Builders of robots and machine tools need a compact AC servo motor to drive one axis. It turns a hub, pinion or gearbox input through a keyed shaft, starts and reverses many times a minute, and often holds torque at standstill. The drive stands in a cabinet and is already chosen. It needs the shaft's absolute angle within one turn from switch-on, and can read either analogue or digital feedback. It also needs a warning before the winding overheats.

The motor hangs from its front flange, among dust, splashes and coolant mist. Gear oil may reach the flange from the machine's side. The axis carries no hanging load, so no holding brake is wanted. The fitter plugs in two existing cables, which leave rearward on most machines and forward or sideways on others. A worn shaft seal should be replaceable without opening the motor.

This is a middle-priced product: buyers compare prices, but a stopped machine costs them more than the motor.

| Item | Target or limit |
|---|---|
| Yearly volume | 4,000 |
| Torque | 3.2 N m at 3,000 rpm (1 kW); 4.5 N m at stall; 13.5 N m peak |
| Mechanical speed limit | 6,000 rpm |
| Drive output | 230 V AC, three-phase; 6 A continuous, 20 A peak |
| Shaft load at 3,000 rpm | 638 N radial at mid-shaft, with 121 N axial either way |
| Bearing life under that load | 12,000 h |
| Mounting | IEC 60072 FF100: spigot 80 j6 × 3, four M6 on a 100 mm circle |
| Shaft end | 14 k6 × 30, 5 mm key |
| Cable connections | M23 × 1, one power and one signal |
| Length behind mounting face, connectors rearward | 200 mm |
| Width / height, connectors rearward | 105 / 150 mm |
| Mass | 5 kg |
| Protection and ambient | IP64; −15 to 40 °C |

# The design

**What the torque asks of the space**

The torque has to come from a rotor inside a 105 mm width and a 200 mm length, and that length must also hold bearings, feedback and connectors. I take a 91.3 mm square frame, an 82 mm stator and a 48 mm rotor, 63 mm long. The shear on the rotor surface is T/(2πr²L). At 4.5 N m that is 4.5/(2π × 0.024² × 0.063) = 20 kPa, and at 13.5 N m it is 59 kPa. Both are reachable with strong magnets.

Ferrite magnets would be cheaper. Their remanence is about 0.4 T against 1.2 T, so even thick ones give less than half the gap field. The stack would grow by at least 63 mm, and the motor from 179 mm behind the mounting face to over 240. I use neodymium arcs 3 mm thick, in ten poles and three rows.

**Twelve coils, each on its own tooth**

A distributed winding spans several teeth, and its coils cross each other at both ends. That copper takes length and makes no torque. A coil round a single tooth rises only about 7 mm above the stack. Twelve teeth with ten poles suit such coils.

The drive settles the turns. With 36 turns of 0.75 mm wire and four coils in series per phase, I estimate 0.85 N m/A and 52 V per 1,000 rpm. Stall then takes 4.5/0.85 = 5.3 A, and 3,000 rpm needs 156 V before losses. Thirty turns would need 6.4 A at stall, above the drive's 6 A. Fifty would raise 217 V at rated speed and leave almost nothing for the winding's own drop.

Laminations are stamped from 0.5 mm electrical steel as whole rings, 126 per stack. At 504,000 a year a progressive die pays. PPSU liners and wedges close the slots. PPS formers carry the coil ends, because I estimate the winding at 135 °C in continuous stall. A ring-shaped board joins the coils into a star, and epoxy buries coils and board and carries heat to the housing. A thermistor bead in each phase trips at 150 °C.

**Keeping the stator still when the aluminium grows**

A one-piece die-cast pot would save a joint, but 1.5° of draft over 110 mm adds up to 2.9 mm to the bore's wall, to be machined away. I use a sawn 6063-T6 extrusion between two A380 castings. Its four corner flutes come free with the section and make room for the mounting screws. Their 6 mm root radius clears a 10 mm M6 head by 0.8 mm.

The stack is shrunk in with 0.10 to 0.135 mm. The least grip is lost after a rise of 0.10/(82 × 11.4e-6) = 107 K, so at about 127 °C. Past that, a 4 mm steel dowel in the stack's keyway takes the torque: 13.5/0.041 = 330 N, or 26 MPa in shear; its pressure on the keyway's side is still to be worked out. Resin in four scallops of the bore helps it. The largest shrink gives a mean hoop stress near 0.135/82 × 70,000 = 115 MPa. At −15 °C it nears 143 MPa. The 3.2 mm wall behind each flute carries more than the mean and may pass the alloy's 170 MPa yield. Its stress must be worked out and tested before release, and the wall thickened or the shrink reduced if need be.

**A rotor that survives 6,000 rpm**

At 628 rad/s the magnets press outward with 7,500 × 0.003 × 0.0222 × 628² = 0.2 MPa. A 0.3 mm glass band at 23.7 mm radius carries that at about 16 MPa, far below the several hundred such tape bears. It leaves a running gap of 0.5 mm. Brass plates at both ends take the balancing holes.

The shaft is C45, turned and ground. At the 13.4 mm relief by the shoulder, 638 N × 15 mm gives 41 MPa in bending, and 13.5 N m gives 29 MPa in torsion. Doubled for the notch, they combine to 2 × √(41² + 3 × 29²) = 130 MPa, against about 250 for C45 in reversed bending. The key's flank in the hub sees 1,930 N over 15 × 2 mm, or 64 MPa, where steel hubs usually allow about 100.

**Front bearing locates, rear bearing floats**

The bearing centres are 103.5 mm apart. The front one carries 638 × 134/103.5 = 826 N, the rear one 188 N. With the axial load and spring preload together, a 6204 sees about 900 N equivalent and lasts (12,700/900)³ × 10⁶/(60 × 3,000), or about 15,600 h. A slimmer 6004 stays under 9,000 h and fails the target.

The front outer ring is clamped between a shoulder and a screwed keeper, because its aluminium seat loosens when warm. The 6203 behind slides in its seat. If the case and shaft warm by 80 K, they differ by about 0.1 mm over the span. A wave spring of 24 N/mm takes this up with hardly any change from its 98 N.

**Angle feedback in a hot rear end**

An optical encoder resolves finer, but its electronics would sit right behind a winding near 135 °C. A frameless two-pole resolver has no electronics, gives an absolute angle within the turn, and is 16 mm long. A key clocks its rotor to the magnets. Its stator turns in its seat for zeroing, and a spring ring then clamps it.

**Two cables, three directions**

Fixed sockets would need a motor version for each cable direction. I buy angled M23 receptacles that swivel, side by side on the rear shield, 29.4 mm apart. Each comes as a finished harness. Its plugs drop through an 18.4 mm bush bore, and the phase plug measures 17.8 mm across its corners. The earth lead ends on its own M4 screw.

**Keeping water and oil out**

Each case pilot has a 1.5 mm O-ring in a 1.2 mm groove, a 20% squeeze. The cover gasket gets the same, from 1.5 to 1.2 mm. The rear case screws start inside the chamber and pass outside the O-ring, so they get bonded washers. The shaft seal sits in a seat open to the front, its sprung lip toward the oil, and is changed from outside.

**Assembly and service**

1. Wind the stator, fit the board, shrink the stack into the warm housing over the dowel, and pot it with the rear end up.
2. Build and balance the rotor. Slip on the keeper before the front bearing, as it cannot pass the rotor afterwards.
3. Seat the bearing in the flange and drive the keeper's screws past the rotor. Their heads clear it by 1.2 mm.
4. Guide the rotor into the stator on a fixture, against the magnets' pull.
5. Fit spring, rear shield, resolver and receptacles, and connect the plugs.
6. Hold the rotor with direct current, turn the resolver to zero, clamp it, and close the cover.

Four screws in the cover open the whole feedback chamber.

**Check against the brief**

| Target | Verdict |
|---|---|
| 4,000 a year | Dies and extrusion suit it; not costed, which must follow before release |
| Torque 3.2 / 4.5 / 13.5 N m | Sized for; winding temperature to be tested, also with frequent reversing and at the standstill angle that loads one phase most |
| 6,000 rpm | Band about 16 MPa; spin test to be done. On 230 V the motor runs out of voltage near 4,400 rpm |
| 6 A / 20 A | 5.3 A at stall, about 18 A at peak by estimate, as saturating iron gives less torque per ampere; to be tested |
| Shaft load and 12,000 h | Fatigue life met by calculation, about 15,600 h; the grease's life in the warm bearings has to be worked out |
| FF100, 14 × 30 shaft, M23 | Met. The spigot is held to −7/+12 µm for j6 and the shaft to +1/+12 µm for k6 |
| Length 200 mm | Met, 179 mm |
| Width 105, height 150 mm | Met, 91.5 with label and 132 mm |
| Mass 5 kg | About 4.5 kg by estimate; to be weighed |
| IP64, −15 to 40 °C | To be tested, with gear oil at the seal |
| Absolute angle, heat warning | Angle met by the resolver. The thermistors trip at 150 ± 5 °C against class F's 155 °C, so the warning of slow heating has to be tested, and 145 °C beads taken if it comes late; short overloads depend on the drive's current limit |
| Cable directions | Both rearward, both forward or one sideways: met. Both sideways at once: missed, as their backs meet. The two backs reach 32.6 mm, so before release the receptacles must move to 34 mm apart; shield and cover then widen at the top and cover more of the upper mounting screws. Still to be worked out are new places for the upper cover screws, whose bosses would part from the chamber's wall, and new end stops for the swivels, whose barrels would no longer meet. The key's way to the mounting screws has to be tried |
| Seal changed from outside | Met |

The wider spacing is not yet in the model: it has the receptacles 29.4 mm apart, with the narrower shield and cover.

Weak spots still open:
- The seal runs on a ground but unhardened shaft and may wear a track. DIN 3760 asks for at least 45 HRC, and seal makers for about 55 HRC in dust or above 4 m/s, which 6,000 rpm passes, so the land must be induction-hardened to 55 HRC before release.
- Short overloads heat the wire faster than the thermistors respond, so the drive must limit current over time; the buyer has yet to confirm that it does.
- The rear shield covers the mounting screws' axes, so they need a ball-ended key, tilted by about 3° from the corner.

Open point:
- The wider spacing frees one cable to the left and one to the right. Does the buyer have machines where both leave on the same side?

design.py (build123d, millimetres) builds the pieces and their assembly, and ends with product, the parts list, where each made piece names the folder of its shop programs. Its other words: bodies: what moves as one, the first standing still; joins: how the copies of a body hold; joints: a tree, each at 0 in the pose drawn; holds_by: the pair that keeps a setting, or hand, or load; flexible: thin and springy; stops: copies that meet at the end of a range; cables: drawn only; order: each copy with the way it comes from, and how far; show: about six seconds of the product at work; stands: false if it is held, hung or bolted down; mounted: what a wall, door or bench holds; part_of: the larger machine; yearly: how many are made in a year; spec: the ratings, loads, sizes and flows of such a product; drives: what moves each axis; tolerances: datums, sizes and fits that matter, by piece. Part 1 of 2:

FILE: design.py
"""AC servo motor, 91 mm frame: 12 teeth, 10 poles, resolver, two swivelling M23 receptacles.

Round pieces are built along their own z. Stations are x in the product: 0 at the mounting face, negative toward the rear.
"""

import math
from functools import cache

from build123d import *


# ---- Outside
FRAME = 91.3  # across the flats
AXIS_Z = FRAME / 2
LENGTH = 160
FLANGE_T, FLANGE_D, FLANGE_CORNER_R = 11, 120, 4  # the mill breaks the mounting face's edge by 0.2
SPIGOT_D, SPIGOT_H = 80, 3  # IEC 60072 FF100, j6
MOUNT_PCD, MOUNT_HOLE_D = 100, 6.6  # IEC 60072 FF100
UNDERCUT_W, UNDERCUT_DEPTH = 1.5, 0.3  # at the root of the spigot
RECESS_D, RECESS_DEPTH, NOSE_D, NOSE_DEPTH = 70, 2, 44, 1  # the nose lies behind the shaft's shoulder, clear of a seated hub
HOUSING_L = 110
FLUTE_AT, FLUTE_ROOT_R, FLUTE_EDGE_R = 29.5, 6, 2.5  # corner flutes, the way in for the mounting screws
REAR_FLAT, REAR_EDGE_R = 54.4, 1.5  # flats of the eight-sided rear end
REAR_SEAM = -FLANGE_T - HOUSING_L
LABEL_L, LABEL_H, LABEL_T, LABEL_R = 72, 20, 0.15, 0.6
LABEL_X, LABEL_RISE = -118, 8
CASE_SCREW_AT, CASE_BORE_D, CASE_BORE_DEPTH = (40, 23.3), 7.5, 4.5

# ---- Shop allowances and threads
STOCK = 0.5  # on cast faces that are machined
LEAD = 0.5  # lead-in chamfers
PILOT_PLAY = 0.07
TAP_DRILL = {3: 2.5, 4: 3.3, 5: 4.2}
PITCH = {3: 0.5, 4: 0.7, 5: 0.8}
CLEAR = {3: 3.4, 4: 4.5}
DRILL_POINT = 140

# ---- Case joints
STATOR_SEAT_D, REAR_BORE_D, EXTRUDED_BORE_D = 82, 80, 78.5
PILOT_L, PILOT_WALL = 5, 3.3
CORD, GROOVE_W, GROOVE_DEPTH, GROOVE_FROM = 1.5, 2, 1.2, 1.3  # O-rings on the pilots
CASE_THREAD_L = 12
REAR_SCREW_AT = (37, 24)
BONDED_WASHER = (4.5, 7, 1)  # the rear screws stand outside the O-ring, and are sealed under their heads
DOWEL_D, DOWEL_L, DOWEL_X, DOWEL_GRIP, DOWEL_SINK = 4, 6, -42, 0.02, 0.1  # ISO 2338, through the underside: it clocks the stator and keys it

# ---- Shaft
SHAFT_D, SHAFT_L = 14, 30  # IEC 60072 shaft end, k6
KEY_W, KEY_L, KEY_FROM, KEYWAY_DEPTH = 5, 20, 5, 3  # DIN 6885 A
KEY_GRIP = 0.02  # keyway P9
CENTRE_THREAD, CENTRE_THREAD_L, CENTRE_CONE_D = 5, 12.5, 8  # DIN 332 DS
RELIEF_L, RELIEF_DEPTH, RELIEF_R = 2.2, 0.3, 0.6  # DIN 509 E
COLLAR_D, CORE_SEAT_D, CORE_GRIP = 26, 22, 0.04
CORE_SLOT_W, CORE_SLOT_R, TAB_PLAY = 5, 9.5, 0.2  # a tab of each lamination stands in this slot
BEARING_GRIP = 0.01  # with h5 below it, k5 within a micron
CLIP_GROOVE_D, CLIP_GROOVE_W, CLIP_T = 19, 1.3, 1.2  # DIN 471
SPACER_D, RESOLVER_SEAT_D, NUT_THREAD, NUT_PITCH, RUN_OUT = 14, 9.5, 8, 1, 2
SHAFT_END, TAIL_CENTRE_D = -155.5, 3
TAIL_KEY_W, TAIL_KEY_L, TAIL_KEY_FROM, TAIL_KEYWAY_DEPTH = 3, 8, 2.5, 1.8  # DIN 6885 A: it clocks the resolver to the magnets

# ---- Bearings and seal
FRONT_BEARING, FRONT_BEARING_X = (20, 47, 14), -8.5  # 6204
REAR_BEARING, REAR_BEARING_X, FLOAT_PLAY = (17, 40, 12), -113, 0.02  # 6203
COLLAR_X = FRONT_BEARING_X - FRONT_BEARING[2]
SEAL_D, SEAL_W, SEAL_X = 26, 4, -5.5  # a seat open to the front, H8; SEAL_X is its floor
SEAL_STOP_D, SEAL_STOP_T = 23, 1
SEAL_LEAD_D, SEAL_LEAD_L = 17.7, 2  # lead-in for the lips, DIN 3760
SEAL_LAND_D = 19.9  # 20 h11: the bearing passes it without scoring it
CLIP_ROOM_D = 41
NIP = 0.2  # by which the front bearing stands proud of its boss: 0.04 to 0.24 with the bands and a bearing 0.12 narrow
FRONT_BOSS_D, POCKET_FLOOR, RIB_W = 54, -5.5, 3
KEEPER_T, KEEPER_BORE_D, KEEPER_PCD, KEEPER_THREAD_L, LUG_D = 2, 41, 58, 9.5, 8
KEEPER_LUG_D, CLAMP_EAR_D, PLATE_BLEND = 10.5, 8.5, 3
# The preload spring gives 24 N/mm: 98 N and 900 MPa in its room, 87 to 103 N over the bands of the lengths
WAVES, WAVE_TURNS, WAVE_D, WAVE_BORE_D, WAVE_T, WAVE_ROOM, WAVE_SQUEEZE = 3.5, 3, 39, 33, 0.5, 3.5, 0.2

# ---- Stator
TEETH, SHEET, LAYERS = 12, 0.5, 126
STACK_L, STACK_X = SHEET * LAYERS, -37.5
STACK_REAR = STACK_X - STACK_L
STATOR_BORE_D = 49
STATOR_GRIP = 0.1  # the least of the shrink fit, 0.135 the most: it grips until the housing passes 127 C
TOOTH_W, TOOTH_FROM, TOOTH_TO, SLOT_MOUTH, SLOT_R = 6.6, 25.8, 36, 2.4, 0.4
HALF_PITCH = 180 / TEETH
PIN_HOLE_D, PIN_PCD, PIN_ANGLES = 2.5, 76, (0, 90, 180)  # stacking holes, uneven, so that the formers go on one way
SEAM_NOTCH_D, SEAM_ANGLES = 2.4, (30, 150, 210, 330)  # weld notches
KEYWAY_W, KEYWAY_R = DOWEL_D + 0.1, 39.3  # behind the lowest tooth, for the dowel
LINER_T, LINER_R, WEDGE_T, WEDGE_PLAY = 0.5, 0.3, 0.5, 0.05
FORMER_D, FORMER_T, CROWN_H = 78.8, 1.2, 1
FENCE_T, FENCE_W, FENCE_H = 1.1, 9.6, 9.5  # the board lies on the fences
TAB_W, TAB_H, TAB_ANGLE = 2.4, 2, 270  # on one fence, so that the board goes on one way
POST_T, POST_W, POST_H = 2.9, 6.4, 7
PEG_H = 2.4
TERMINAL_W, TERMINAL_L, TERMINAL_PITCH, TERMINAL_DEPTH, TERMINAL_SEAT_D = 1, 10, 3.5, 4.8, 1.35  # square pins, two in each post: only their corners bite
WIRE_D, COIL_PLAY, NEEDLE_GAP = 0.75, 0.1, 2
POTTING_FRONT, POTTING_REAR = 8, 13.5  # from the stack; behind, the resin buries the board and all its joints
# The resin fills four scallops in the housing's bore, and so keys the stator against its torque when hot
SCALLOP_D, SCALLOP_W, SCALLOP_DEPTH, SCALLOP_Z, SCALLOP_ANGLE = 16, 5, 2, -22, 30
SCALLOP_R = (STATOR_SEAT_D - SCALLOP_D) / 2 + SCALLOP_DEPTH
SENSOR_D, SENSOR_L, SENSOR_R, SENSOR_FROM, SENSOR_LEAD_D = 2.4, 6.7, 31, 1.5, 0.6
SENSOR_ANGLE, SENSOR_STEP = 255, 60  # three beads, each between the two coils of a pair: U at 195, V at 255, W at 315

# ---- Connection board and plugs
BOARD_D, BOARD_BORE_D, BOARD_T = 78, 50, 1.6
BOARD_X = STACK_REAR - FENCE_H
FILL_D, FILL_COUNT, FILL_ANGLE = 10, 6, 45  # notches in the rim, to pour and vent the resin
TAB_NOTCH_D, TAB_NOTCH_R = 4, 24.3
TERMINAL_HOLE_D, SENSOR_HOLE_D, SENSOR_HOLE_R, SENSOR_PITCH = 1.6, 0.9, 36.5, 3.5
HEADER_R, HEADER_PITCH, HEADER_PIN_D, HEADER_HOLE_D = 29.5, 5.7, 1.5, 1.8
PHASE_SOCKET, SENSOR_SOCKET, RESOLVER_SOCKET = (7.6, 18, 14), (5.6, 9, 14), (7.6, 9.6, 8)
SOCKET_WALL, SOCKET_FLOOR, SMALL_PIN_D, RESOLVER_PITCH = 0.9, 2.5, 0.64, 2.2
PLUG_GRIP, RESOLVER_PLUG_GRIP = 6, 3  # by which the plugs stand out of their sockets

# ---- Rotor
POLES, MAGNET_ROWS = 10, 3
CORE_D, NIB_W, NIB_H, CORE_HOLE_D, CORE_HOLE_PCD = 41.4, 1.4, 0.8, 5, 31.6
MAGNET_T, MAGNET_SPAN, BOND, BAND_T = 3, 31, 0.04, 0.3
ROW_PITCH, ROW_PLAY, BAND_LAP = STACK_L / MAGNET_ROWS, 0.2, 2  # the plates stop on the stack, never on the magnets
MAGNET_L, MAGNET_D = ROW_PITCH - ROW_PLAY, CORE_D + 2 * MAGNET_T
PLATE_D, PLATE_T, PLATE_EDGE, PLATE_GRIP = MAGNET_D - 2 * BOND, 3, 0.3, 0.05  # balancing plates
PLATE_BORE_D = CORE_SEAT_D + CORE_GRIP - PLATE_GRIP

# ---- Rear shield, resolver and cover (z from the rear seam, rearward)
COVER_T, COVER_PCD, COVER_BOSS_D, COVER_THREAD_L = 3.5, 92, 7.5, 9.5
COVER_LIP_D, COVER_LIP_H, COVER_LIP_T = 79.8, 2.5, 2
GASKET_T, GASKET_GAP, COVER_RIM = 1.5, 1.2, 1  # the rim stops on the shield and sets the squeeze
SHIELD_L = LENGTH + REAR_SEAM - COVER_T - GASKET_GAP
SHIELD_WALL, SHIELD_ROOF, SHIELD_FLOOR, SHIELD_DRAFT = 3.2, 5.2, 4, 1.7
HUB_D, HUB_TOP, WEB_T, WEB_HOLE_D = 46.5, 18, 3, 26
BOSS_Z = REAR_SEAM - REAR_BEARING_X - LEAD
WEB_Z = REAR_SEAM - REAR_BEARING_X + REAR_BEARING[2] + WAVE_ROOM
RESOLVER_D, RESOLVER_L, RESOLVER_ROTOR_D, RESOLVER_PLAY = 37, 16, 20, 0.02  # size 15
RESOLVER_Z = WEB_Z + WEB_T
RESOLVER_X = REAR_SEAM - RESOLVER_Z
CLAMP_T, CLAMP_BORE_D, CLAMP_D, CLAMP_PCD, CLAMP_LUG_D, CLAMP_ANGLE, CLAMP_THREAD_L = 0.8, 38, 47, 47, 7, 60, 8.5
# The clamp is a spring ring: its three fingers are lifted 0.22 to 0.58 over the bands, and press with 135 N at least
FINGER_W, FINGER_R, CLAMP_NIP = 10, 15.5, 0.4
WINDOW_R, WINDOWS = HEADER_R + 0.3, ((0, (10, 20.4)), (SENSOR_ANGLE, (9, 12)))  # angle and size, for the two headers
EARTH_R, EARTH_ANGLE, EARTH_Z, EARTH_THREAD_L, EARTH_LUG_T = 33, 285, 15, 10.5, 0.8
LOCK_WASHER = (4.3, 8, 0.5)  # DIN 6798 A; without its teeth
BUSH_Y, BUSH_L, BUSH_GRIP = 39.55, 5, 0.2  # in the two ways for the leads

# ---- Receptacles (z from the underside of the base, mouth toward -x)
PORT_X, PORT_Y = -138.5, 14.7
PORT_Z = REAR_SEAM - PORT_X
PORT_HOLE_D, PORT_GASKET_T, PORT_GASKET_GAP = 20, 0.5, 0.4  # plugs and lug pass the hole with its bush in it
NECK_BORE_D = 14
BASE_W, BASE_T, BASE_H, BASE_SCREWS = 25, 2.5, 9.4, 19.8  # M23 flange, four M3
NECK_D, BARREL_D, BARREL_Z, BARREL_L = 24, 25.6, 25.8, 24.5
SPINE_W, SPINE_BACK, SPINE_TOP, SPINE_SEAM = 10, 16.3, 40.3, 36.5
DRIVER_R, FLUTE_ANGLE = 3.2, 48  # two flutes down the elbow let a base screw and its driver pass
THREAD_D, THREAD_FROM, MOUTH = 23, 28, 40.5  # M23 x 1
COLLAR_FROM, RING_FROM = 25.9, 26.4  # the sleeve's collar, and the groove of the O-ring that the cable plug screws over
INSERT_D, INSERT_FROM, INSERT_TO, CONTACT_FROM = 18, 16, 29, 13
POWER_PIN_D, SIGNAL_PIN_D = 2, 1
POWER_PINS, EARTH_PIN = [(5.5, a) for a in range(30, 390, 60)], 1  # radius and angle
SIGNAL_PINS = [(6.2, a) for a in range(10, 370, 40)] + [(2.3, a) for a in (90, 210, 330)]
# Each turns so far while the other points rearward. Both may point forward, turned in turn; only one at a time may point sideways, as their backs meet.
SWIVEL_RANGE = (-9.5, 212)

STANDING = (Align.CENTER, Align.CENTER, Align.MIN)
HANGING = (Align.CENTER, Align.CENTER, Align.MAX)


def polar(r, angle):
    return r * math.cos(math.radians(angle)), r * math.sin(math.radians(angle))


def turned(point, angle):
    """A point (x, y, ...) turned about the origin."""
    c, s = polar(1, angle)
    return (point[0] * c - point[1] * s, point[0] * s + point[1] * c, *point[2:])


def slope(angle):
    return math.tan(math.radians(angle))


def four(x, y):
    return [(x, y), (-x, y), (-x, -y), (x, -y)]


def mirrored(half, axis):
    """The corners of a half, followed by their images with x (axis 0) or y (axis 1) turned round."""
    return half + [tuple(-v if k == axis else v for k, v in enumerate(p)) for p in reversed(half)]


def outline(points, plane=Plane.XY):
    """A face through corners (x, y), or (x, y, radius) where the corner is rounded."""
    with BuildSketch(plane) as sketch:
        with BuildLine():
            Polyline([p[:2] for p in points], close=True)
        make_face()
        for x, y, radius in (p for p in points if len(p) == 3):
            fillet(sketch.vertices().sort_by_distance((x, y, 0))[0], radius)
    return sketch.sketch


def half_section(*points):
    """Half a section (r, z), to revolve about z."""
    return outline(points, Plane.XZ)


@cache
def tapped(size, thread_l):
    """The room of a blind tapped hole, from z = 0 down; the drill goes three pitches further."""
    r, depth = TAP_DRILL[size] / 2, thread_l + 3 * PITCH[size]
    with BuildPart() as hole:
        revolve(half_section((0, 0), (size / 2, 0), (size / 2, -thread_l), (r, -thread_l), (r, -depth), (0, -depth - r / slope(DRILL_POINT / 2))), Axis.Z)
    return hole.part


def pilot_profile(bore_d):
    """A pilot with its O-ring groove, as (r, distance from the seam)."""
    r, root = (bore_d - PILOT_PLAY) / 2, bore_d / 2 - GROOVE_DEPTH
    return [(r, 0), (r, GROOVE_FROM), (root, GROOVE_FROM), (root, GROOVE_FROM + GROOVE_W), (r, GROOVE_FROM + GROOVE_W), (r, PILOT_L - LEAD), (r - LEAD, PILOT_L)]


def octagon(inset=0.0, roof=None, radius=REAR_EDGE_R):
    """Corners of the rear end's outline, moved in by inset, the top by roof."""
    side, top = FRAME / 2 - inset, FRAME / 2 - (roof or inset)
    cut = (FRAME + REAR_FLAT) / 2 - inset * math.sqrt(2)
    return mirrored([(cut - side, -side, radius), (side, side - cut, radius), (side, cut - side, radius), (cut - top, top, radius)], 0)


def chamber_outline(boss_d, radius, wall=SHIELD_WALL):
    """The mouth of the feedback chamber, passing inside the four cover screws."""
    with BuildSketch() as sketch:
        add(outline([p[:2] for p in octagon(wall, SHIELD_ROOF)]))
        with PolarLocations(COVER_PCD / 2, 4, 45):
            Circle(boss_d / 2, mode=Mode.SUBTRACT)
        fillet(sketch.vertices(), radius)
    return sketch.sketch


def lugged_ring(d, pcd, lug_d, angle, blend):
    """A disc with three round lugs."""
    with BuildSketch() as sketch:
        Circle(d / 2)
        with PolarLocations(pcd / 2, 3, angle):
            Circle(lug_d / 2)
        fillet([v for v in sketch.vertices() if abs(math.hypot(v.X, v.Y) - d / 2) < 1e-4 and abs(v.Y) > 1e-4], blend)
    return sketch.sketch


# ---------------------------------------------------------------- Case

CLIP_ROOM_X = SEAL_X - SEAL_STOP_T
SEAL_SEAT = [(SEAL_D / 2 + 0.3, -NOSE_DEPTH), (SEAL_D / 2, -NOSE_DEPTH - LEAD), (SEAL_D / 2, SEAL_X)]
FLANGE_BORE = [  # the seal's stop, circlip room and bearing seat
    (SEAL_STOP_D / 2, SEAL_X + 1.5), (SEAL_STOP_D / 2, CLIP_ROOM_X),
    (CLIP_ROOM_D / 2, CLIP_ROOM_X), (CLIP_ROOM_D / 2, FRONT_BEARING_X), (FRONT_BEARING[1] / 2, FRONT_BEARING_X),
    (FRONT_BEARING[1] / 2, COLLAR_X + NIP + LEAD), (FRONT_BEARING[1] / 2 + LEAD, COLLAR_X + NIP)]
KEEPER_ANGLE = 90
RIB_ANGLES = (15, 60, 120, 165, 240, 300)  # clear of the keeper's lugs
LOBE_DEPTH, LOBE_RIM, LOBE_R, LOBE_PIN_AT = 8.5, FRAME / 2 - 2, 1.2, (33.6, 27.5)


def lobe_pockets(z):
    """Eight pockets and four holes between the pilot and the plate's rim."""
    beside_screw = [(LOBE_RIM, 0.5, LOBE_R), (LOBE_RIM, 18, LOBE_R), (38.3, 18, LOBE_R)]
    free_lobe = [(0.5, LOBE_RIM, LOBE_R), (16.5, 38.8, 30), (28, 32, LOBE_R), (28, LOBE_RIM, LOBE_R)]
    with BuildSketch(Plane.XY.offset(z)) as sketch:
        add(outline(beside_screw))
        add(outline(free_lobe))
        with Locations(LOBE_PIN_AT):
            Circle(1.6)
        mirror(about=Plane.YZ)
        mirror(about=Plane.XZ)
    return [face if face.normal_at().Z > 0 else -face for face in sketch.sketch.faces()]


@cache
def flange_casting():
    """The front flange as it leaves the die; z = 0 is the mounting face."""
    back, ring_end, boss_end = -FLANGE_T - STOCK, -FLANGE_T - PILOT_L, COLLAR_X + NIP - STOCK
    with BuildPart() as part:
        with BuildSketch(Plane.XY.offset(back)) as plate:
            Rectangle(FRAME, FRAME)
            Circle(FLANGE_D / 2, mode=Mode.INTERSECT)
            fillet(plate.vertices(), FLANGE_CORNER_R)
        extrude(amount=FLANGE_T + 2 * STOCK, taper=1.5)
        # Spigot and pilot
        revolve(half_section((0, ring_end), (STATOR_SEAT_D / 2 + 0.3, ring_end), (STATOR_SEAT_D / 2 + STOCK, back), (STATOR_SEAT_D / 2 + 2, back), (STATOR_SEAT_D / 2 + 2, STOCK),
                             (SPIGOT_D / 2 + 0.6, STOCK, 0.8), (SPIGOT_D / 2 + 0.4, SPIGOT_H + STOCK), (0, SPIGOT_H + STOCK)), Axis.Z)
        # Recess round the nose
        revolve(half_section((0, STOCK - NOSE_DEPTH), (NOSE_D / 2 + 0.3, STOCK - NOSE_DEPTH), (NOSE_D / 2 + 0.5, STOCK - RECESS_DEPTH, 0.8), (RECESS_D / 2 - 0.7, STOCK - RECESS_DEPTH, 0.8),
                             (RECESS_D / 2 - 0.2, SPIGOT_H + 1), (0, SPIGOT_H + 1)), Axis.Z, mode=Mode.SUBTRACT)
        # Bearing boss with the keeper's lugs
        boss = lugged_ring(FRONT_BOSS_D + 0.5, KEEPER_PCD, LUG_D + 0.1, KEEPER_ANGLE, 1.5)
        extrude(Plane.XY.offset(ring_end) * boss, amount=boss_end - ring_end)
        draft([f for f in part.faces() if boss_end + 1 < f.center().Z < ring_end - 1], Plane.XY.offset(ring_end), -2)
        # Six pockets between ribs
        with BuildSketch(Plane.XY.offset(ring_end)) as pockets:
            Circle(STATOR_SEAT_D / 2 - PILOT_WALL)
            add(boss, mode=Mode.SUBTRACT)
            for angle in RIB_ANGLES:
                Rectangle(FRAME / 2, RIB_W, angle, align=(Align.MIN, Align.CENTER), mode=Mode.SUBTRACT)
            fillet([v for v in pockets.vertices() if any(abs(abs(turned(tuple(v), -a)[1]) - RIB_W / 2) < 1e-4 for a in RIB_ANGLES)], 1.6)
        extrude(amount=POCKET_FLOOR - ring_end, taper=2.2, mode=Mode.SUBTRACT)
        fillet([e for f in part.faces().filter_by(Plane.XY) if abs(f.center().Z - POCKET_FLOOR) < 1e-4 for e in f.edges()], 1)
        # Cored bore, from both sides of the seal's stop
        revolve(half_section((0, 1), (SEAL_D / 2 - 0.2, 1), (SEAL_D / 2 - 0.7, SEAL_X + STOCK, 0.8), (SEAL_STOP_D / 2 - 0.6, SEAL_X + STOCK), (SEAL_STOP_D / 2 - 0.3, CLIP_ROOM_X - STOCK),
                             (CLIP_ROOM_D / 2 - 0.5, CLIP_ROOM_X - STOCK, 0.8), (CLIP_ROOM_D / 2 - 0.3, FRONT_BEARING_X - STOCK), (FRONT_BEARING[1] / 2 - 0.9, FRONT_BEARING_X - STOCK, 0.8),
                             (FRONT_BEARING[1] / 2 - 0.25, boss_end), (0, boss_end)), Axis.Z, mode=Mode.SUBTRACT)
        # Cored mounting holes and counterbores
        with PolarLocations(MOUNT_PCD / 2, 4, 45), Locations((0, 0, back)):
            Cone(MOUNT_HOLE_D / 2 - 0.85, MOUNT_HOLE_D / 2 - 0.25, FLANGE_T + 2 * STOCK, align=STANDING, mode=Mode.SUBTRACT)
        with Locations(*four(*CASE_SCREW_AT)), Locations((0, 0, back)):
            Cone(CLEAR[4] / 2 - 0.85, CLEAR[4] / 2 - 0.25, FLANGE_T + 2 * STOCK, align=STANDING, mode=Mode.SUBTRACT)
        with Locations(*four(*CASE_SCREW_AT)), Locations((0, 0, STOCK)):
            Cone(CASE_BORE_D / 2 - 0.6, CASE_BORE_D / 2 - 0.3, CASE_BORE_DEPTH, align=HANGING, mode=Mode.SUBTRACT)
        # The plate is cored from behind where the housing covers it
        extrude(lobe_pockets(back), amount=LOBE_DEPTH, taper=2.5, mode=Mode.SUBTRACT)
        fillet([e for f in part.faces().filter_by(Plane.XY) if abs(f.center().Z - back - LOBE_DEPTH) < 1e-4 for e in f.edges()], 0.6)
    return part.part


def make_front_flange():
    out, boss_end = FLANGE_D, COLLAR_X + NIP
    with BuildPart() as part:
        add(flange_casting())
        # Mounting face, spigot, recess, nose and seal seat
        revolve(half_section((0, SEAL_X), *SEAL_SEAT[::-1], (NOSE_D / 2, -NOSE_DEPTH), (NOSE_D / 2, -RECESS_DEPTH), (RECESS_D / 2, -RECESS_DEPTH), (RECESS_D / 2, SPIGOT_H),
                             (SPIGOT_D / 2 - LEAD, SPIGOT_H), (SPIGOT_D / 2, SPIGOT_H - LEAD), (SPIGOT_D / 2, 0), (out, 0), (out, 10), (0, 10)), Axis.Z, mode=Mode.SUBTRACT)
        with Locations((0, 0, -UNDERCUT_DEPTH)):
            add(ring(SPIGOT_D, SPIGOT_D + 2 * UNDERCUT_W, UNDERCUT_DEPTH), mode=Mode.SUBTRACT)
        # Back face and pilot
        pilot = [(r, -FLANGE_T - z) for r, z in pilot_profile(STATOR_SEAT_D)]
        revolve(half_section((out, -FLANGE_T), *pilot, (pilot[-1][0], boss_end), (out, boss_end)), Axis.Z, mode=Mode.SUBTRACT)
        # Bore and boss face
        revolve(half_section((0, FLANGE_BORE[0][1]), *FLANGE_BORE, (out, boss_end), (out, boss_end - 2), (0, boss_end - 2)), Axis.Z, mode=Mode.SUBTRACT)
        with PolarLocations(MOUNT_PCD / 2, 4, 45):
            Hole(MOUNT_HOLE_D / 2)
        with Locations(*four(*CASE_SCREW_AT)):
            CounterBoreHole(CLEAR[4] / 2, CASE_BORE_D / 2, CASE_BORE_DEPTH)
        with PolarLocations(KEEPER_PCD / 2, 3, KEEPER_ANGLE), Locations(Location((0, 0, boss_end), (180, 0, 0))):
            add(tapped(4, KEEPER_THREAD_L), mode=Mode.SUBTRACT)
    return part.part


def housing_outline():
    side = FRAME / 2
    corner = [(side, FLUTE_AT, FLUTE_EDGE_R), (FLUTE_AT, FLUTE_AT, FLUTE_ROOT_R), (FLUTE_AT, side, FLUTE_EDGE_R)]
    return [turned(p, angle) for angle in range(0, 360, 90) for p in corner]


SHOULDER_Z = STACK_REAR + FLANGE_T
MOUTH_L, MOUTH_FLARE = 1, 0.4  # lead-in for the O-rings


def make_housing():
    """z = 0 is the front end."""
    front, rear = STATOR_SEAT_D / 2, REAR_BORE_D / 2
    with BuildPart() as part:
        extrude(outline(housing_outline()), amount=HOUSING_L, dir=(0, 0, -1))
        # Stator seat down to its shoulder, and the rear register
        revolve(half_section((0, 0), (front + MOUTH_FLARE, 0), (front, -MOUTH_L), (front, SHOULDER_Z), (rear, SHOULDER_Z), (rear, MOUTH_L - HOUSING_L),
                             (rear + MOUTH_FLARE, -HOUSING_L), (0, -HOUSING_L)), Axis.Z, mode=Mode.SUBTRACT)
        with Locations(*[(*at, SCALLOP_Z) for at in four(*polar(SCALLOP_R, SCALLOP_ANGLE))]):
            Cylinder(SCALLOP_D / 2, SCALLOP_W, mode=Mode.SUBTRACT)
        with Locations(Plane.XZ.offset(FRAME / 2)), Locations((0, DOWEL_X + FLANGE_T)):
            Hole((DOWEL_D - DOWEL_GRIP) / 2, DOWEL_L)
        with Locations(*four(*CASE_SCREW_AT)):
            add(tapped(4, CASE_THREAD_L), mode=Mode.SUBTRACT)
        with Locations(*four(*REAR_SCREW_AT)), Locations(Location((0, 0, -HOUSING_L), (180, 0, 0))):
            add(tapped(4, CASE_THREAD_L), mode=Mode.SUBTRACT)
    return part.part


CLAMP_Z = RESOLVER_Z + RESOLVER_L - CLAMP_NIP
REAR_SEAT_D = REAR_BEARING[1] + FLOAT_PLAY
SCREW_PAD_Z = SHIELD_FLOOR + 2.5  # seats of the rear case screws


@cache
def shield_casting():
    """The rear shield as it leaves the die; z = 0 is the seam with the housing."""
    mouth, grow = SHIELD_L + STOCK, slope(SHIELD_DRAFT)
    with BuildPart() as part:
        extrude(outline(octagon(-0.8, radius=REAR_EDGE_R + 0.8), Plane.XY.offset(mouth)), amount=-mouth - STOCK, taper=0.85)
        # Feedback chamber
        extrude(Plane.XY.offset(mouth) * chamber_outline(COVER_BOSS_D, 2.5), amount=SHIELD_FLOOR - mouth, taper=SHIELD_DRAFT, mode=Mode.SUBTRACT)
        fillet(part.faces().filter_by(Plane.XY).sort_by_distance((0, 0, SHIELD_FLOOR))[0].edges(), 1)
        # Pilot and bearing boss
        ring, boss = REAR_BORE_D / 2, HUB_D / 2
        revolve(half_section((0, BOSS_Z - STOCK), (boss, BOSS_Z - STOCK), (boss + 0.4, -STOCK, 0.8), (ring - PILOT_WALL - 0.4, -STOCK, 0.8), (ring - PILOT_WALL, -PILOT_L), (ring + 0.3, -PILOT_L),
                             (ring + 0.6, -STOCK, 0.8), (ring + 2, -STOCK), (ring + 2, 1), (0, 1)), Axis.Z)
        # Resolver hub, its three lugs and the earth boss
        revolve(half_section((0, 1), (boss + 2, 1), (boss + 2, SHIELD_FLOOR), (boss + 0.2, SHIELD_FLOOR, 0.8), (boss - 0.5, HUB_TOP), (0, HUB_TOP)), Axis.Z)
        lug_h = CLAMP_Z + STOCK - SHIELD_FLOOR
        with PolarLocations(CLAMP_PCD / 2, 3, CLAMP_ANGLE), Locations((0, 0, SHIELD_FLOOR)):
            add(cast_boss(CLAMP_LUG_D, lug_h, grow))
        with Locations((*polar(EARTH_R, EARTH_ANGLE), SHIELD_FLOOR)):
            add(cast_boss(LUG_D, EARTH_Z + STOCK - SHIELD_FLOOR, 1.5 * grow))
        with Locations(*four(*REAR_SCREW_AT)), Locations((0, 0, SHIELD_FLOOR - 1)):
            Cone(4.9, 4.5, SCREW_PAD_Z - SHIELD_FLOOR + 1, align=STANDING)
        # Cored seats, from both sides of the web
        revolve(half_section((0, BOSS_Z - 1), (REAR_SEAT_D / 2 - 0.22, BOSS_Z - 1), (REAR_SEAT_D / 2 - 0.95, WEB_Z - STOCK, 0.8), (WEB_HOLE_D / 2 - 0.7, WEB_Z - STOCK),
                             (WEB_HOLE_D / 2 - 0.3, RESOLVER_Z + STOCK), (RESOLVER_D / 2 - 0.7, RESOLVER_Z + STOCK, 0.8), (RESOLVER_D / 2 - 0.25, HUB_TOP), (0, HUB_TOP)), Axis.Z, mode=Mode.SUBTRACT)
        # Cored leads for the cover screws
        with PolarLocations(COVER_PCD / 2, 4, 45), Locations((0, 0, mouth)):
            Cone(1, 1.4, 8, align=HANGING, mode=Mode.SUBTRACT)
        # Windows for the two headers
        with BuildSketch(Plane.XY.offset(-STOCK)):
            for angle, size in WINDOWS:
                with PolarLocations(WINDOW_R, 1, angle):
                    RectangleRounded(*size, 1.5)
        extrude(amount=SHIELD_FLOOR + STOCK + 0.5, taper=-4.5, mode=Mode.SUBTRACT)
    return part.part


def cast_boss(d, height, grow):
    """A drafted boss with its root radius, standing on z = 0."""
    root = d / 2 + height * grow
    with BuildPart() as boss:
        revolve(half_section((0, -1), (root + 1.5, -1), (root + 1.5, 0), (root, 0, 1), (d / 2, height), (0, height)), Axis.Z)
    return boss.part


def make_rear_shield():
    out, seat, resolver = FRAME, REAR_SEAT_D / 2, (RESOLVER_D + RESOLVER_PLAY) / 2
    with BuildPart() as part:
        add(shield_casting())
        # Outside, flush with the housing, and the cover's face
        extrude(outline(octagon(), Plane.XY.offset(BOSS_Z)), amount=SHIELD_L - BOSS_Z, mode=Mode.INTERSECT)
        # Seam face and pilot
        pilot = [(r, -z) for r, z in pilot_profile(REAR_BORE_D)]
        revolve(half_section((out, 0), *pilot, (pilot[-1][0], BOSS_Z), (out, BOSS_Z)), Axis.Z, mode=Mode.SUBTRACT)
        # Bearing seat, web and resolver seat
        revolve(half_section((0, BOSS_Z), (seat + LEAD, BOSS_Z), (seat, BOSS_Z + LEAD), (seat, WEB_Z), (WEB_HOLE_D / 2, WEB_Z), (WEB_HOLE_D / 2, RESOLVER_Z), (resolver, RESOLVER_Z),
                             (resolver, HUB_TOP - LEAD), (resolver + LEAD, HUB_TOP), (0, HUB_TOP)), Axis.Z, mode=Mode.SUBTRACT)
        with PolarLocations(CLAMP_PCD / 2, 3, CLAMP_ANGLE), Locations((0, 0, CLAMP_Z)):
            Cylinder(CLAMP_LUG_D / 2 + 1, 2, align=STANDING, mode=Mode.SUBTRACT)
            add(tapped(3, CLAMP_THREAD_L), mode=Mode.SUBTRACT)
        with Locations((*polar(EARTH_R, EARTH_ANGLE), EARTH_Z)):
            Cylinder(LUG_D / 2 + 1, 2, align=STANDING, mode=Mode.SUBTRACT)
            add(tapped(4, EARTH_THREAD_L), mode=Mode.SUBTRACT)
        with PolarLocations(COVER_PCD / 2, 4, 45), Locations((0, 0, SHIELD_L)):
            add(tapped(4, COVER_THREAD_L), mode=Mode.SUBTRACT)
        with Locations(*four(*REAR_SCREW_AT)), Locations((0, 0, SCREW_PAD_Z)):
            Cylinder(CLEAR[4] / 2, SCREW_PAD_Z + 1, align=HANGING, mode=Mode.SUBTRACT)
        # Ways for the leads and M3 holes under both receptacles
        with BuildSketch(Plane.XZ.offset(-FRAME / 2)), Locations((PORT_Y, PORT_Z), (-PORT_Y, PORT_Z)):
            Circle(PORT_HOLE_D / 2)
            with GridLocations(BASE_SCREWS, BASE_SCREWS, 2, 2):
                Circle(1.5)
        extrude(amount=SHIELD_ROOF + 2.5, mode=Mode.SUBTRACT)
    return part.part


COUNTERSINK_D, COVER_STOCK = 9.2, 0.3  # ISO 10642 M4


def countersunk(d):
    """A cover screw's hole, with a countersink of this diameter."""
    sink = COVER_T - (d - CLEAR[4]) / 2
    with BuildPart() as hole:
        revolve(half_section((0, 0), (CLEAR[4] / 2 - 0.1, 0), (CLEAR[4] / 2, sink), (d / 2, COVER_T), (0, COVER_T)), Axis.Z)
    return hole.part


@cache
def cover_casting():
    """The rear cover as it leaves the die; z = 0 is the gasket face."""
    rim = GASKET_GAP + COVER_STOCK
    with BuildPart() as part:
        extrude(outline(octagon(), Plane.XY.offset(-rim)), amount=COVER_T + rim, taper=2.5)
        fillet(part.edges().group_by(Axis.Z)[-1], 0.6)
        # Rebate for the gasket
        extrude(outline(octagon(COVER_RIM), Plane.XY.offset(-rim)), amount=rim, taper=5, mode=Mode.SUBTRACT)
        # A round lip leads it into the chamber
        lip = COVER_LIP_D / 2
        revolve(half_section((lip - COVER_LIP_T - 1, 0), (lip - COVER_LIP_T - 1, 0.5), (lip + 1, 0.5), (lip + 1, 0), (lip, 0, 0.5), (lip - 0.3, -COVER_LIP_H, 0.6), (lip - COVER_LIP_T, -COVER_LIP_H)), Axis.Z)
        revolve(half_section((0, -COVER_LIP_H), (lip - COVER_LIP_T, -COVER_LIP_H), (lip - COVER_LIP_T - 0.4, 1, 1), (0, 1)), Axis.Z, mode=Mode.SUBTRACT)
        with PolarLocations(COVER_PCD / 2, 4, 45):
            add(countersunk(COUNTERSINK_D - 2 * COVER_STOCK), mode=Mode.SUBTRACT)
    return part.part


def make_rear_cover():
    """Rim and countersinks are cut, and stay bare: they earth the cover, to the shield's bare face and through its four screws."""
    with BuildPart() as part:
        add(cover_casting())
        with Locations((0, 0, -GASKET_GAP - 1)):
            add(ring(COVER_LIP_D + 4, FLANGE_D, 1), mode=Mode.SUBTRACT)
        with PolarLocations(COVER_PCD / 2, 4, 45):
            add(countersunk(COUNTERSINK_D), mode=Mode.SUBTRACT)
    return part.part


def make_cover_gasket():
    with BuildPart() as part:
        with BuildSketch():
            add(outline(octagon(COVER_RIM + 0.2)))
            add(chamber_outline(COVER_BOSS_D + 1.6, 2.1, SHIELD_WALL + COVER_RIM + 0.1), mode=Mode.SUBTRACT)
            with PolarLocations(COVER_PCD / 2, 4, 45):
                Circle(CLEAR[4] / 2, mode=Mode.SUBTRACT)
        extrude(amount=GASKET_T)
    return part.part


def make_rating_label():
    with BuildPart() as part:
        with BuildSketch():
            RectangleRounded(LABEL_L, LABEL_H, LABEL_R)
        extrude(amount=LABEL_T)
    return part.part


# ---------------------------------------------------------------- Rotor

CORE_SEAT_X = STACK_X + PLATE_T
CORE_SEAT_END = STACK_REAR - PLATE_T - 1
JOURNAL_END = REAR_BEARING_X - REAR_BEARING[2] - 1
LAND_END = FRONT_BEARING_X + CLIP_GROOVE_W / 2
THREAD_X = RESOLVER_X - RESOLVER_L + 1.5
TAIL_KEY_X, TAIL_KEY_R = RESOLVER_X - TAIL_KEY_FROM - TAIL_KEY_L / 2, RESOLVER_SEAT_D / 2 - TAIL_KEYWAY_DEPTH
FRONT_JOURNAL_D, REAR_JOURNAL_D, CORE_JOURNAL_D = FRONT_BEARING[0] + BEARING_GRIP, REAR_BEARING[0] + BEARING_GRIP, CORE_SEAT_D + CORE_GRIP


def relief(d, z, way):
    """A DIN 509 E undercut as (r, z), from a journal that lies that way of its shoulder at z."""
    return [(d / 2, z + way * RELIEF_L), (d / 2 - RELIEF_DEPTH, z + way * (RELIEF_L - 1.1)), (d / 2 - RELIEF_DEPTH, z, RELIEF_R)]


def shaft_front():
    """The shaft's outside as (r, z), from the tip to the collar."""
    tip, land, journal = SHAFT_D / 2, SEAL_LAND_D / 2, FRONT_JOURNAL_D / 2
    return [(tip - LEAD, SHAFT_L), (tip, SHAFT_L - LEAD), *relief(SHAFT_D, 0, 1), (SEAL_LEAD_D / 2, 0), (land, -SEAL_LEAD_L), (land, LAND_END + 0.3), (journal, LAND_END - 0.3),
            *relief(FRONT_JOURNAL_D, COLLAR_X, 1), (COLLAR_D / 2, COLLAR_X)]


def shaft_rear():
    """The same from the tail to the collar."""
    nut, seat, journal, core, waist = NUT_THREAD / 2, RESOLVER_SEAT_D / 2, REAR_JOURNAL_D / 2, CORE_JOURNAL_D / 2, (CORE_SEAT_D - LEAD) / 2
    step = seat - nut
    return [(nut - step, SHAFT_END), (nut, SHAFT_END + step), (nut, THREAD_X + RUN_OUT), (seat, THREAD_X + RUN_OUT + step), *relief(RESOLVER_SEAT_D, RESOLVER_X, -1),
            (SPACER_D / 2, RESOLVER_X), (SPACER_D / 2, JOURNAL_END), (journal - LEAD, JOURNAL_END), (journal, JOURNAL_END + LEAD), *relief(REAR_JOURNAL_D, REAR_BEARING_X, -1), (waist, REAR_BEARING_X),
            (waist, CORE_SEAT_END - 1), (core, CORE_SEAT_END), (core, CORE_SEAT_X), (COLLAR_D / 2, CORE_SEAT_X)]


def make_shaft():
    """z = 0 is the shoulder."""
    with BuildPart() as part:
        revolve(half_section((0, SHAFT_L), *shaft_front(), *reversed(shaft_rear()), (0, SHAFT_END)), Axis.Z)
        with Locations((0, 0, FRONT_BEARING_X)):  # circlip groove
            add(ring(CLIP_GROOVE_D, COLLAR_D, CLIP_GROOVE_W), mode=Mode.SUBTRACT)
        # Centre holes, the front one tapped for drawing hubs on
        with Locations((0, 0, SHAFT_L)):
            add(tapped(CENTRE_THREAD, CENTRE_THREAD_L), mode=Mode.SUBTRACT)
            Cone(0, CENTRE_CONE_D / 2, CENTRE_CONE_D / 2 / slope(30), align=HANGING, mode=Mode.SUBTRACT)
        with Locations((0, 0, SHAFT_END)):
            Cone(TAIL_CENTRE_D / 2, 0, TAIL_CENTRE_D / 2 / slope(30), align=STANDING, mode=Mode.SUBTRACT)
        with BuildSketch(Plane.XZ.offset(KEYWAY_DEPTH - SHAFT_D / 2)), Locations((0, KEY_FROM + KEY_L / 2)):
            SlotOverall(KEY_L, KEY_W - KEY_GRIP, rotation=90)
        extrude(amount=-KEY_W, mode=Mode.SUBTRACT)
        with BuildSketch(Plane.XZ.offset(-CORE_SLOT_R)), Locations((0, (STACK_X + REAR_BEARING_X) / 2)):
            SlotCenterToCenter(STACK_X - REAR_BEARING_X, CORE_SLOT_W, rotation=90)
        extrude(amount=-CORE_SLOT_W, mode=Mode.SUBTRACT)
        with BuildSketch(Plane.XZ.offset(-TAIL_KEY_R)), Locations((0, TAIL_KEY_X)):
            SlotOverall(TAIL_KEY_L, TAIL_KEY_W - KEY_GRIP, rotation=90)
        extrude(amount=-TAIL_KEY_W, mode=Mode.SUBTRACT)
    return part.part


def ring(bore_d, d, length):
    """A plain ring standing on z = 0."""
    with BuildPart() as part:
        with BuildSketch():
            Circle(d / 2)
            Circle(bore_d / 2, mode=Mode.SUBTRACT)
        extrude(amount=length)
    return part.part


def make_key(width, length):
    with BuildPart() as part:
        with BuildSketch():
            SlotOverall(length, width)
        extrude(amount=width)
        chamfer(part.edges().filter_by(Plane.XY), 0.25)
    return part.part


def make_rotor_lamination():
    with BuildPart() as part:
        with BuildSketch():
            Circle(CORE_D / 2)
            with PolarLocations(CORE_D / 2, POLES):
                Rectangle(2 * NIB_H, NIB_W)
            Circle(CORE_SEAT_D / 2, mode=Mode.SUBTRACT)
            with Locations((0, CORE_SLOT_R + TAB_PLAY)):
                RectangleRounded(CORE_SLOT_W - TAB_PLAY, 2.5, 0.3, align=(Align.CENTER, Align.MIN))
            with PolarLocations(CORE_HOLE_PCD / 2, POLES // 2, 180 / POLES):
                Circle(CORE_HOLE_D / 2, mode=Mode.SUBTRACT)
        extrude(amount=SHEET)
    return part.part


def make_magnet():
    with BuildPart() as part:
        revolve(half_section((CORE_D / 2 + BOND, 0), (MAGNET_D / 2, 0), (MAGNET_D / 2, MAGNET_L), (CORE_D / 2 + BOND, MAGNET_L)), Axis.Z, MAGNET_SPAN)
    return part.part


def make_magnet_band():
    return ring(MAGNET_D, MAGNET_D + 2 * BAND_T, STACK_L + 2 * BAND_LAP)


def make_balancing_plate():  # without the holes that balancing drills into each one
    with BuildPart() as part:
        add(ring(PLATE_BORE_D, PLATE_D, PLATE_T))
        chamfer(part.edges().filter_by(GeomType.CIRCLE), PLATE_EDGE)
    return part.part


def make_bearing_keeper():
    with BuildPart() as part:
        with BuildSketch():
            add(lugged_ring(FRONT_BOSS_D, KEEPER_PCD, KEEPER_LUG_D, KEEPER_ANGLE, PLATE_BLEND))
            Circle(KEEPER_BORE_D / 2, mode=Mode.SUBTRACT)
            with PolarLocations(KEEPER_PCD / 2, 3, KEEPER_ANGLE):
                Circle(CLEAR[4] / 2, mode=Mode.SUBTRACT)
        extrude(amount=KEEPER_T)
    return part.part


# ---------------------------------------------------------------- Stator (a tooth lies along +x, z = 0 is the stack's rear face)

WEDGE_FROM = TOOTH_FROM + LINER_T
COIL_FROM, COIL_TO = WEDGE_FROM + WEDGE_T + COIL_PLAY, TOOTH_TO - LINER_T - COIL_PLAY
FENCE_FROM, POST_R = TOOTH_FROM - FENCE_T, COIL_TO + COIL_PLAY + POST_T / 2
ON_POST = [(POST_R, side * TERMINAL_PITCH / 2) for side in (-1, 1)]  # a coil's start and finish
TERMINALS = [turned(at, 360 * k / TEETH) for k in range(TEETH) for at in ON_POST]
LINER_L = STACK_L + 2 * FORMER_T


def beside_slot(x, gap):
    """How far across a tooth, at x along it, one may go and leave this gap in the middle of the slot."""
    return x * slope(HALF_PITCH) - gap / 2 / math.cos(math.radians(HALF_PITCH))


def slot_wall(lip, radius):
    """Corners of a slot that lies along +x, from under one tooth tip round to the other."""
    half = [turned(p, -HALF_PITCH) for p in ((TOOTH_FROM, TOOTH_W / 2 + lip), (TOOTH_FROM, TOOTH_W / 2, radius), (TOOTH_TO, TOOTH_W / 2, radius))]
    both = mirrored(half, 1)
    return both[:3] + [(TOOTH_TO / math.cos(math.radians(HALF_PITCH)), 0, radius)] + both[3:]


def slot_outline():
    """The slot with its mouth, open into the bore."""
    inside = STATOR_BORE_D / 2 - 1.5
    return [(inside, -SLOT_MOUTH / 2), *slot_wall(beside_slot(TOOTH_FROM, SLOT_MOUTH) - TOOTH_W / 2, SLOT_R), (inside, SLOT_MOUTH / 2)]


KEYWAY = mirrored([(KEYWAY_W / 2, -STATOR_SEAT_D / 2 - 0.6, 0.3), (KEYWAY_W / 2, -KEYWAY_R, 0.3)], 0)


def make_stator_lamination():
    d, slot = STATOR_SEAT_D + STATOR_GRIP, outline(slot_outline())
    with BuildPart() as part:
        with BuildSketch():
            Circle(d / 2)
            Circle(STATOR_BORE_D / 2, mode=Mode.SUBTRACT)
            with PolarLocations(0, TEETH, HALF_PITCH):
                add(slot, mode=Mode.SUBTRACT)
            with Locations(*[polar(PIN_PCD / 2, a) for a in PIN_ANGLES]):
                Circle(PIN_HOLE_D / 2, mode=Mode.SUBTRACT)
            with Locations(*[polar(d / 2, a) for a in SEAM_ANGLES]):
                Circle(SEAM_NOTCH_D / 2, mode=Mode.SUBTRACT)
            add(outline(KEYWAY), mode=Mode.SUBTRACT)
        extrude(amount=SHEET)
    return part.part


@cache
def make_slot_liner():
    """Its lips stand out past the tooth tips, and leave only the needle's way open."""
    lip = beside_slot(TOOTH_FROM, NEEDLE_GAP) - TOOTH_W / 2
    with BuildPart() as part:
        with BuildSketch():
            with BuildLine():
                FilletPolyline([p[:2] for p in slot_wall(lip, 0)], radius=LINER_R + LINER_T)
                offset(amount=LINER_T, side=Side.LEFT, kind=Kind.INTERSECTION)
            make_face()
        extrude(amount=LINER_L, dir=(0, 0, 1))
    return part.part


@cache
def make_slot_wedge():
    """It shuts the slot after winding, and laps both lips of the liner: 3 mm from wire to iron along the joint."""
    edge, faces = TOOTH_W / 2 + LINER_T + LINER_R + WEDGE_PLAY, (WEDGE_FROM, WEDGE_FROM + WEDGE_T)
    near, far = [(x / math.cos(math.radians(HALF_PITCH)), 0) for x in faces]
    side = [turned((x, edge), -HALF_PITCH) for x in faces]
    with BuildPart() as part:
        extrude(outline([near, *side, far, *[(x, -y) for x, y in side[::-1]]]), amount=LINER_L, dir=(0, 0, 1))
    return part.part


@cache
def make_coil_former():
    slot = outline(slot_outline())
    with BuildPart() as part:
        with BuildSketch():
            Circle(FORMER_D / 2)
            RegularPolygon(FENCE_FROM, TEETH, major_radius=False, rotation=HALF_PITCH, mode=Mode.SUBTRACT)
            with PolarLocations(0, TEETH, HALF_PITCH):
                add(slot, mode=Mode.SUBTRACT)
        extrude(amount=FORMER_T)
        # On each tooth a rounded crown for the wire, a fence inside and a post outside
        crown = outline([(-TOOTH_W / 2, 0), (TOOTH_W / 2, 0), (TOOTH_W / 2, FORMER_T + CROWN_H, CROWN_H), (-TOOTH_W / 2, FORMER_T + CROWN_H, CROWN_H)], Plane.YZ.offset(TOOTH_FROM - 0.5))
        with PolarLocations(0, TEETH):
            add(extrude(crown, amount=COIL_TO - TOOTH_FROM + 1, dir=(1, 0, 0), mode=Mode.PRIVATE))
        with BuildSketch(Plane.XY.offset(FORMER_T)), PolarLocations(TOOTH_FROM - FENCE_T / 2, TEETH):
            Rectangle(FENCE_T, FENCE_W)
        extrude(amount=FENCE_H - FORMER_T, taper=0.7)
        with PolarLocations(TOOTH_FROM - FENCE_T / 2, 1, TAB_ANGLE), Locations((0, 0, FENCE_H)):
            Box(FENCE_T - 0.25, TAB_W, TAB_H, align=STANDING)
        with BuildSketch(Plane.XY.offset(FORMER_T)), PolarLocations(POST_R, TEETH):
            Rectangle(POST_T, POST_W)
        extrude(amount=POST_H - FORMER_T, taper=0.7)
        with Locations(*[(*at, POST_H) for at in TERMINALS]):
            Cylinder(TERMINAL_SEAT_D / 2, TERMINAL_DEPTH, align=HANGING, mode=Mode.SUBTRACT)
        # Pegs into the stacking holes
        with Locations(*[polar(PIN_PCD / 2, a) for a in PIN_ANGLES]):
            Cone(PIN_HOLE_D / 2 - 0.2, PIN_HOLE_D / 2 - 0.05, PEG_H, align=HANGING)
    return part.part


@cache
def make_terminal_pin():
    with BuildPart() as part:
        Box(TERMINAL_W, TERMINAL_W, TERMINAL_L, align=STANDING)
        chamfer(part.edges().filter_by(Plane.XY), 0.3)
    return part.part


def coil_section(x, half_w):
    """A turn round the tooth at x, half_w to each side."""
    build = half_w - TOOTH_W / 2 - LINER_T - COIL_PLAY
    with BuildSketch(Plane.YZ.offset(x)) as sketch, Locations((0, -STACK_L / 2)):
        RectangleRounded(2 * half_w, STACK_L + 2 * (FORMER_T + CROWN_H + build), CROWN_H + LINER_T + COIL_PLAY + build)
    return sketch.sketch


@cache
def coil_room():
    """A coil with the tooth in it; its start and its finish are each wrapped twice round a terminal pin."""
    wrap_z = POST_H + COIL_PLAY
    with BuildPart() as part:
        loft([coil_section(x, beside_slot(x, NEEDLE_GAP)) for x in (COIL_FROM, COIL_TO)], ruled=True)
        for x, y in ON_POST:
            with BuildLine() as tail:
                FilletPolyline((x - 3, y, POST_H - 2), (x - 3, y, wrap_z + WIRE_D), (x - 0.8, y, wrap_z + WIRE_D), radius=1)
            with BuildSketch(Plane((x - 3, y, POST_H - 2))):
                Circle(WIRE_D / 2)
            sweep(path=tail.line)
        with Locations(*[(*at, wrap_z) for at in ON_POST]):
            Cylinder(TERMINAL_W / 2 + WIRE_D, 2 * WIRE_D, align=STANDING)
    return part.part


def make_coil():  # 36 turns drawn as one body
    with BuildPart() as part:
        add(coil_room())
        extrude(coil_section(TOOTH_FROM, TOOTH_W / 2 + LINER_T + COIL_PLAY), amount=TOOTH_TO - TOOTH_FROM, mode=Mode.SUBTRACT)
        with Locations(*[(*at, POST_H) for at in ON_POST]):
            Box(TERMINAL_W, TERMINAL_W, TERMINAL_L, align=STANDING, mode=Mode.SUBTRACT)
    return part.part


FRONT_FORMER = Location((0, 0, -STACK_L), (0, 180, 0))
BOARD_TOP = FENCE_H + BOARD_T
PHASE_PINS = [(0, k * HEADER_PITCH) for k in (-1, 0, 1)]
SENSOR_PINS = [(0, side * SENSOR_PITCH / 2) for side in (-1, 1)]
HEADER_HOLES = [(HEADER_R, y) for _, y in PHASE_PINS]

SENSOR_HOLES = [turned((SENSOR_HOLE_R, y), SENSOR_ANGLE) for _, y in SENSOR_PINS]


@cache
def make_thermistor():  # the leads that join the three beads in series are drawn as one strand
    lead_z = SENSOR_FROM + SENSOR_L - 0.8
    with BuildPart() as part:
        with BuildSketch(Plane.XZ.rotated((0, 0, -SENSOR_STEP))), Locations((SENSOR_R, lead_z)):
            Circle(SENSOR_LEAD_D)
        revolve(axis=Axis.Z, revolution_arc=2 * SENSOR_STEP)
        bead = revolve(half_section((0, 0), (SENSOR_D / 2, 0, 1), (SENSOR_D / 2, SENSOR_L), (0, SENSOR_L)), Axis.Z, mode=Mode.PRIVATE)
        with Locations(*[(*polar(SENSOR_R, k * SENSOR_STEP), SENSOR_FROM) for k in (-1, 0, 1)]):
            add(bead)
        for _, y in SENSOR_PINS:
            with BuildLine() as tail:
                FilletPolyline((SENSOR_R, y, lead_z), (SENSOR_HOLE_R, y, lead_z), (SENSOR_HOLE_R, y, BOARD_TOP + 0.8), radius=1.8)
            with BuildSketch(Plane((SENSOR_R, y, lead_z), z_dir=(1, 0, 0))):
                Circle(SENSOR_LEAD_D / 2)
            sweep(path=tail.line)
    return part.part


def board_outline():
    with BuildSketch() as sketch:
        Circle(BOARD_D / 2)
        Circle(BOARD_BORE_D / 2, mode=Mode.SUBTRACT)
        with PolarLocations(BOARD_D / 2, FILL_COUNT, FILL_ANGLE):
            Circle(FILL_D / 2, mode=Mode.SUBTRACT)
        with PolarLocations(TAB_NOTCH_R, 1, TAB_ANGLE):
            Circle(TAB_NOTCH_D / 2, mode=Mode.SUBTRACT)
    return sketch.sketch


def make_connection_board():
    with BuildPart() as part:
        extrude(board_outline(), amount=BOARD_T)
        for holes, d in ((TERMINALS, TERMINAL_HOLE_D), (HEADER_HOLES, HEADER_HOLE_D), (SENSOR_HOLES, SENSOR_HOLE_D)):
            with Locations(*holes):
                Hole(d / 2)
    return part.part


def make_potting():  # without the films that the vacuum draws between the turns and behind the liners
    """Resin round both coil ends, over the board, in the mouths of the slots and between the coils."""
    bore = STATOR_BORE_D / 2
    with BuildPart() as slot:
        with BuildSketch(), Locations((bore + 0.05, 0)):
            Rectangle(TOOTH_TO - LINER_T - bore + 0.9, NEEDLE_GAP - 0.06, align=(Align.MIN, Align.CENTER))
            Rectangle(COIL_FROM - bore - 0.2, SLOT_MOUTH, align=(Align.MIN, Align.CENTER))
        extrude(amount=LINER_L)
        add([make_slot_liner(), make_slot_wedge()], mode=Mode.SUBTRACT)
    with BuildPart() as part:
        revolve(half_section((bore, FORMER_T), (REAR_BORE_D / 2, FORMER_T), (REAR_BORE_D / 2, POTTING_REAR), (bore, POTTING_REAR)), Axis.Z)
        revolve(half_section((bore, -STACK_L - FORMER_T), (STATOR_SEAT_D / 2, -STACK_L - FORMER_T), (STATOR_SEAT_D / 2, -STACK_L - POTTING_FRONT), (bore, -STACK_L - POTTING_FRONT)), Axis.Z)
        with PolarLocations(0, TEETH, HALF_PITCH), Locations((0, 0, FORMER_T - LINER_L)):
            add(slot.part)
        with Locations(*[(*at, SHOULDER_Z - SCALLOP_Z) for at in four(*polar(SCALLOP_R, SCALLOP_ANGLE))]):
            Cylinder(SCALLOP_D / 2, SCALLOP_W)
        # The room of all that it buries
        with PolarLocations(0, TEETH):
            add(coil_room(), mode=Mode.SUBTRACT)
        with Locations(Location(), FRONT_FORMER):
            add(make_coil_former(), mode=Mode.SUBTRACT)
        with PolarLocations(0, TEETH), Locations(*[(*at, POST_H - TERMINAL_DEPTH) for at in ON_POST]):
            Box(TERMINAL_W, TERMINAL_W, TERMINAL_L, align=STANDING, mode=Mode.SUBTRACT)
            Cylinder(TERMINAL_SEAT_D / 2, TERMINAL_DEPTH, align=STANDING, mode=Mode.SUBTRACT)
        extrude(Plane.XY.offset(FENCE_H) * board_outline(), amount=BOARD_T, mode=Mode.SUBTRACT)
        with PolarLocations(0, 1, SENSOR_ANGLE):
            add(make_thermistor(), mode=Mode.SUBTRACT)
        for angle, size in ((0, PHASE_SOCKET), (SENSOR_ANGLE, SENSOR_SOCKET)):
            with PolarLocations(HEADER_R, 1, angle), Locations((0, 0, BOARD_TOP)):
                Box(*size, align=STANDING, mode=Mode.SUBTRACT)
        with Locations(*[(*at, FENCE_H - PIN_STUB) for at in HEADER_HOLES]):
            Cylinder(HEADER_PIN_D / 2, PIN_STUB, align=STANDING, mode=Mode.SUBTRACT)
    return part.part


# ---------------------------------------------------------------- Sockets and plugs (z = 0 is the socket's underside)

LATCH_DEPTH, LATCH_W, LATCH_H, LATCH_BARB = 4, 4, 2.5, 0.45  # ramped both ways: a plug pulls off by its cap
PIN_STUB, PIN_H = 0.8, 4.5  # under the board, and in the well


def well_outline(size, play):
    """A socket's well; two cut corners key it."""
    x, y = size[0] / 2 - SOCKET_WALL - play, size[1] / 2 - SOCKET_WALL - play
    return outline(mirrored([(x, y), (1.2 - x, y), (-x, y - 1.2)], 1), Plane.XY.offset(SOCKET_FLOOR))


def make_socket(size, pins, pin_d, tails=0):
    """Its pins go through the board by tails, or end on the board's pads."""
    with BuildPart() as part:
        Box(*size, align=STANDING)
        extrude(well_outline(size, 0), amount=size[2], dir=(0, 0, 1), mode=Mode.SUBTRACT)
        with Locations((size[0] / 2, 0, size[2] - LATCH_DEPTH - 0.1)):
            Box(3, LATCH_W + 0.4, LATCH_H + 0.15, align=STANDING, mode=Mode.SUBTRACT)
        with Locations(*[(*at, -tails) for at in pins]):
            Cylinder(pin_d / 2, tails + SOCKET_FLOOR + PIN_H, align=STANDING)
    return part.part


def make_plug(size, pins, pin_d, grip):
    face, latch = size[0] / 2 - SOCKET_WALL - 0.05, size[2] - LATCH_DEPTH
    with BuildPart() as part:
        extrude(well_outline(size, 0.05), amount=size[2] + grip - SOCKET_FLOOR, dir=(0, 0, 1))
        with Locations((0, 0, size[2] + grip)):
            Box(size[0], size[1] - 2 * (SOCKET_WALL + 0.05), 2 * grip / 3, align=HANGING)
        extrude(outline([(face, latch), (face + LATCH_BARB, latch + LATCH_H - 0.9), (face + LATCH_BARB, latch + LATCH_H - 0.3), (face, latch + LATCH_H)], Plane.XZ), amount=LATCH_W / 2, both=True)
        with Locations(*[(*at, SOCKET_FLOOR) for at in pins]):
            Cylinder(pin_d / 2, PIN_H + 0.5, align=STANDING, mode=Mode.SUBTRACT)
    return part.part


# ---------------------------------------------------------------- Feedback chamber

OUTLET_ANGLE, OUTLET_R, OUTLET_Z, OUTLET_ARM_Z = 220, 28.5, 4.5, 8  # the resolver's socket, on an arm over the hub
OUTLET = Rot(0, 0, OUTLET_ANGLE) * Pos(OUTLET_R, 0, OUTLET_Z)
RESOLVER_PINS = [(row * RESOLVER_PITCH / 2, k * RESOLVER_PITCH) for row in (-1, 1) for k in (-1, 0, 1)]
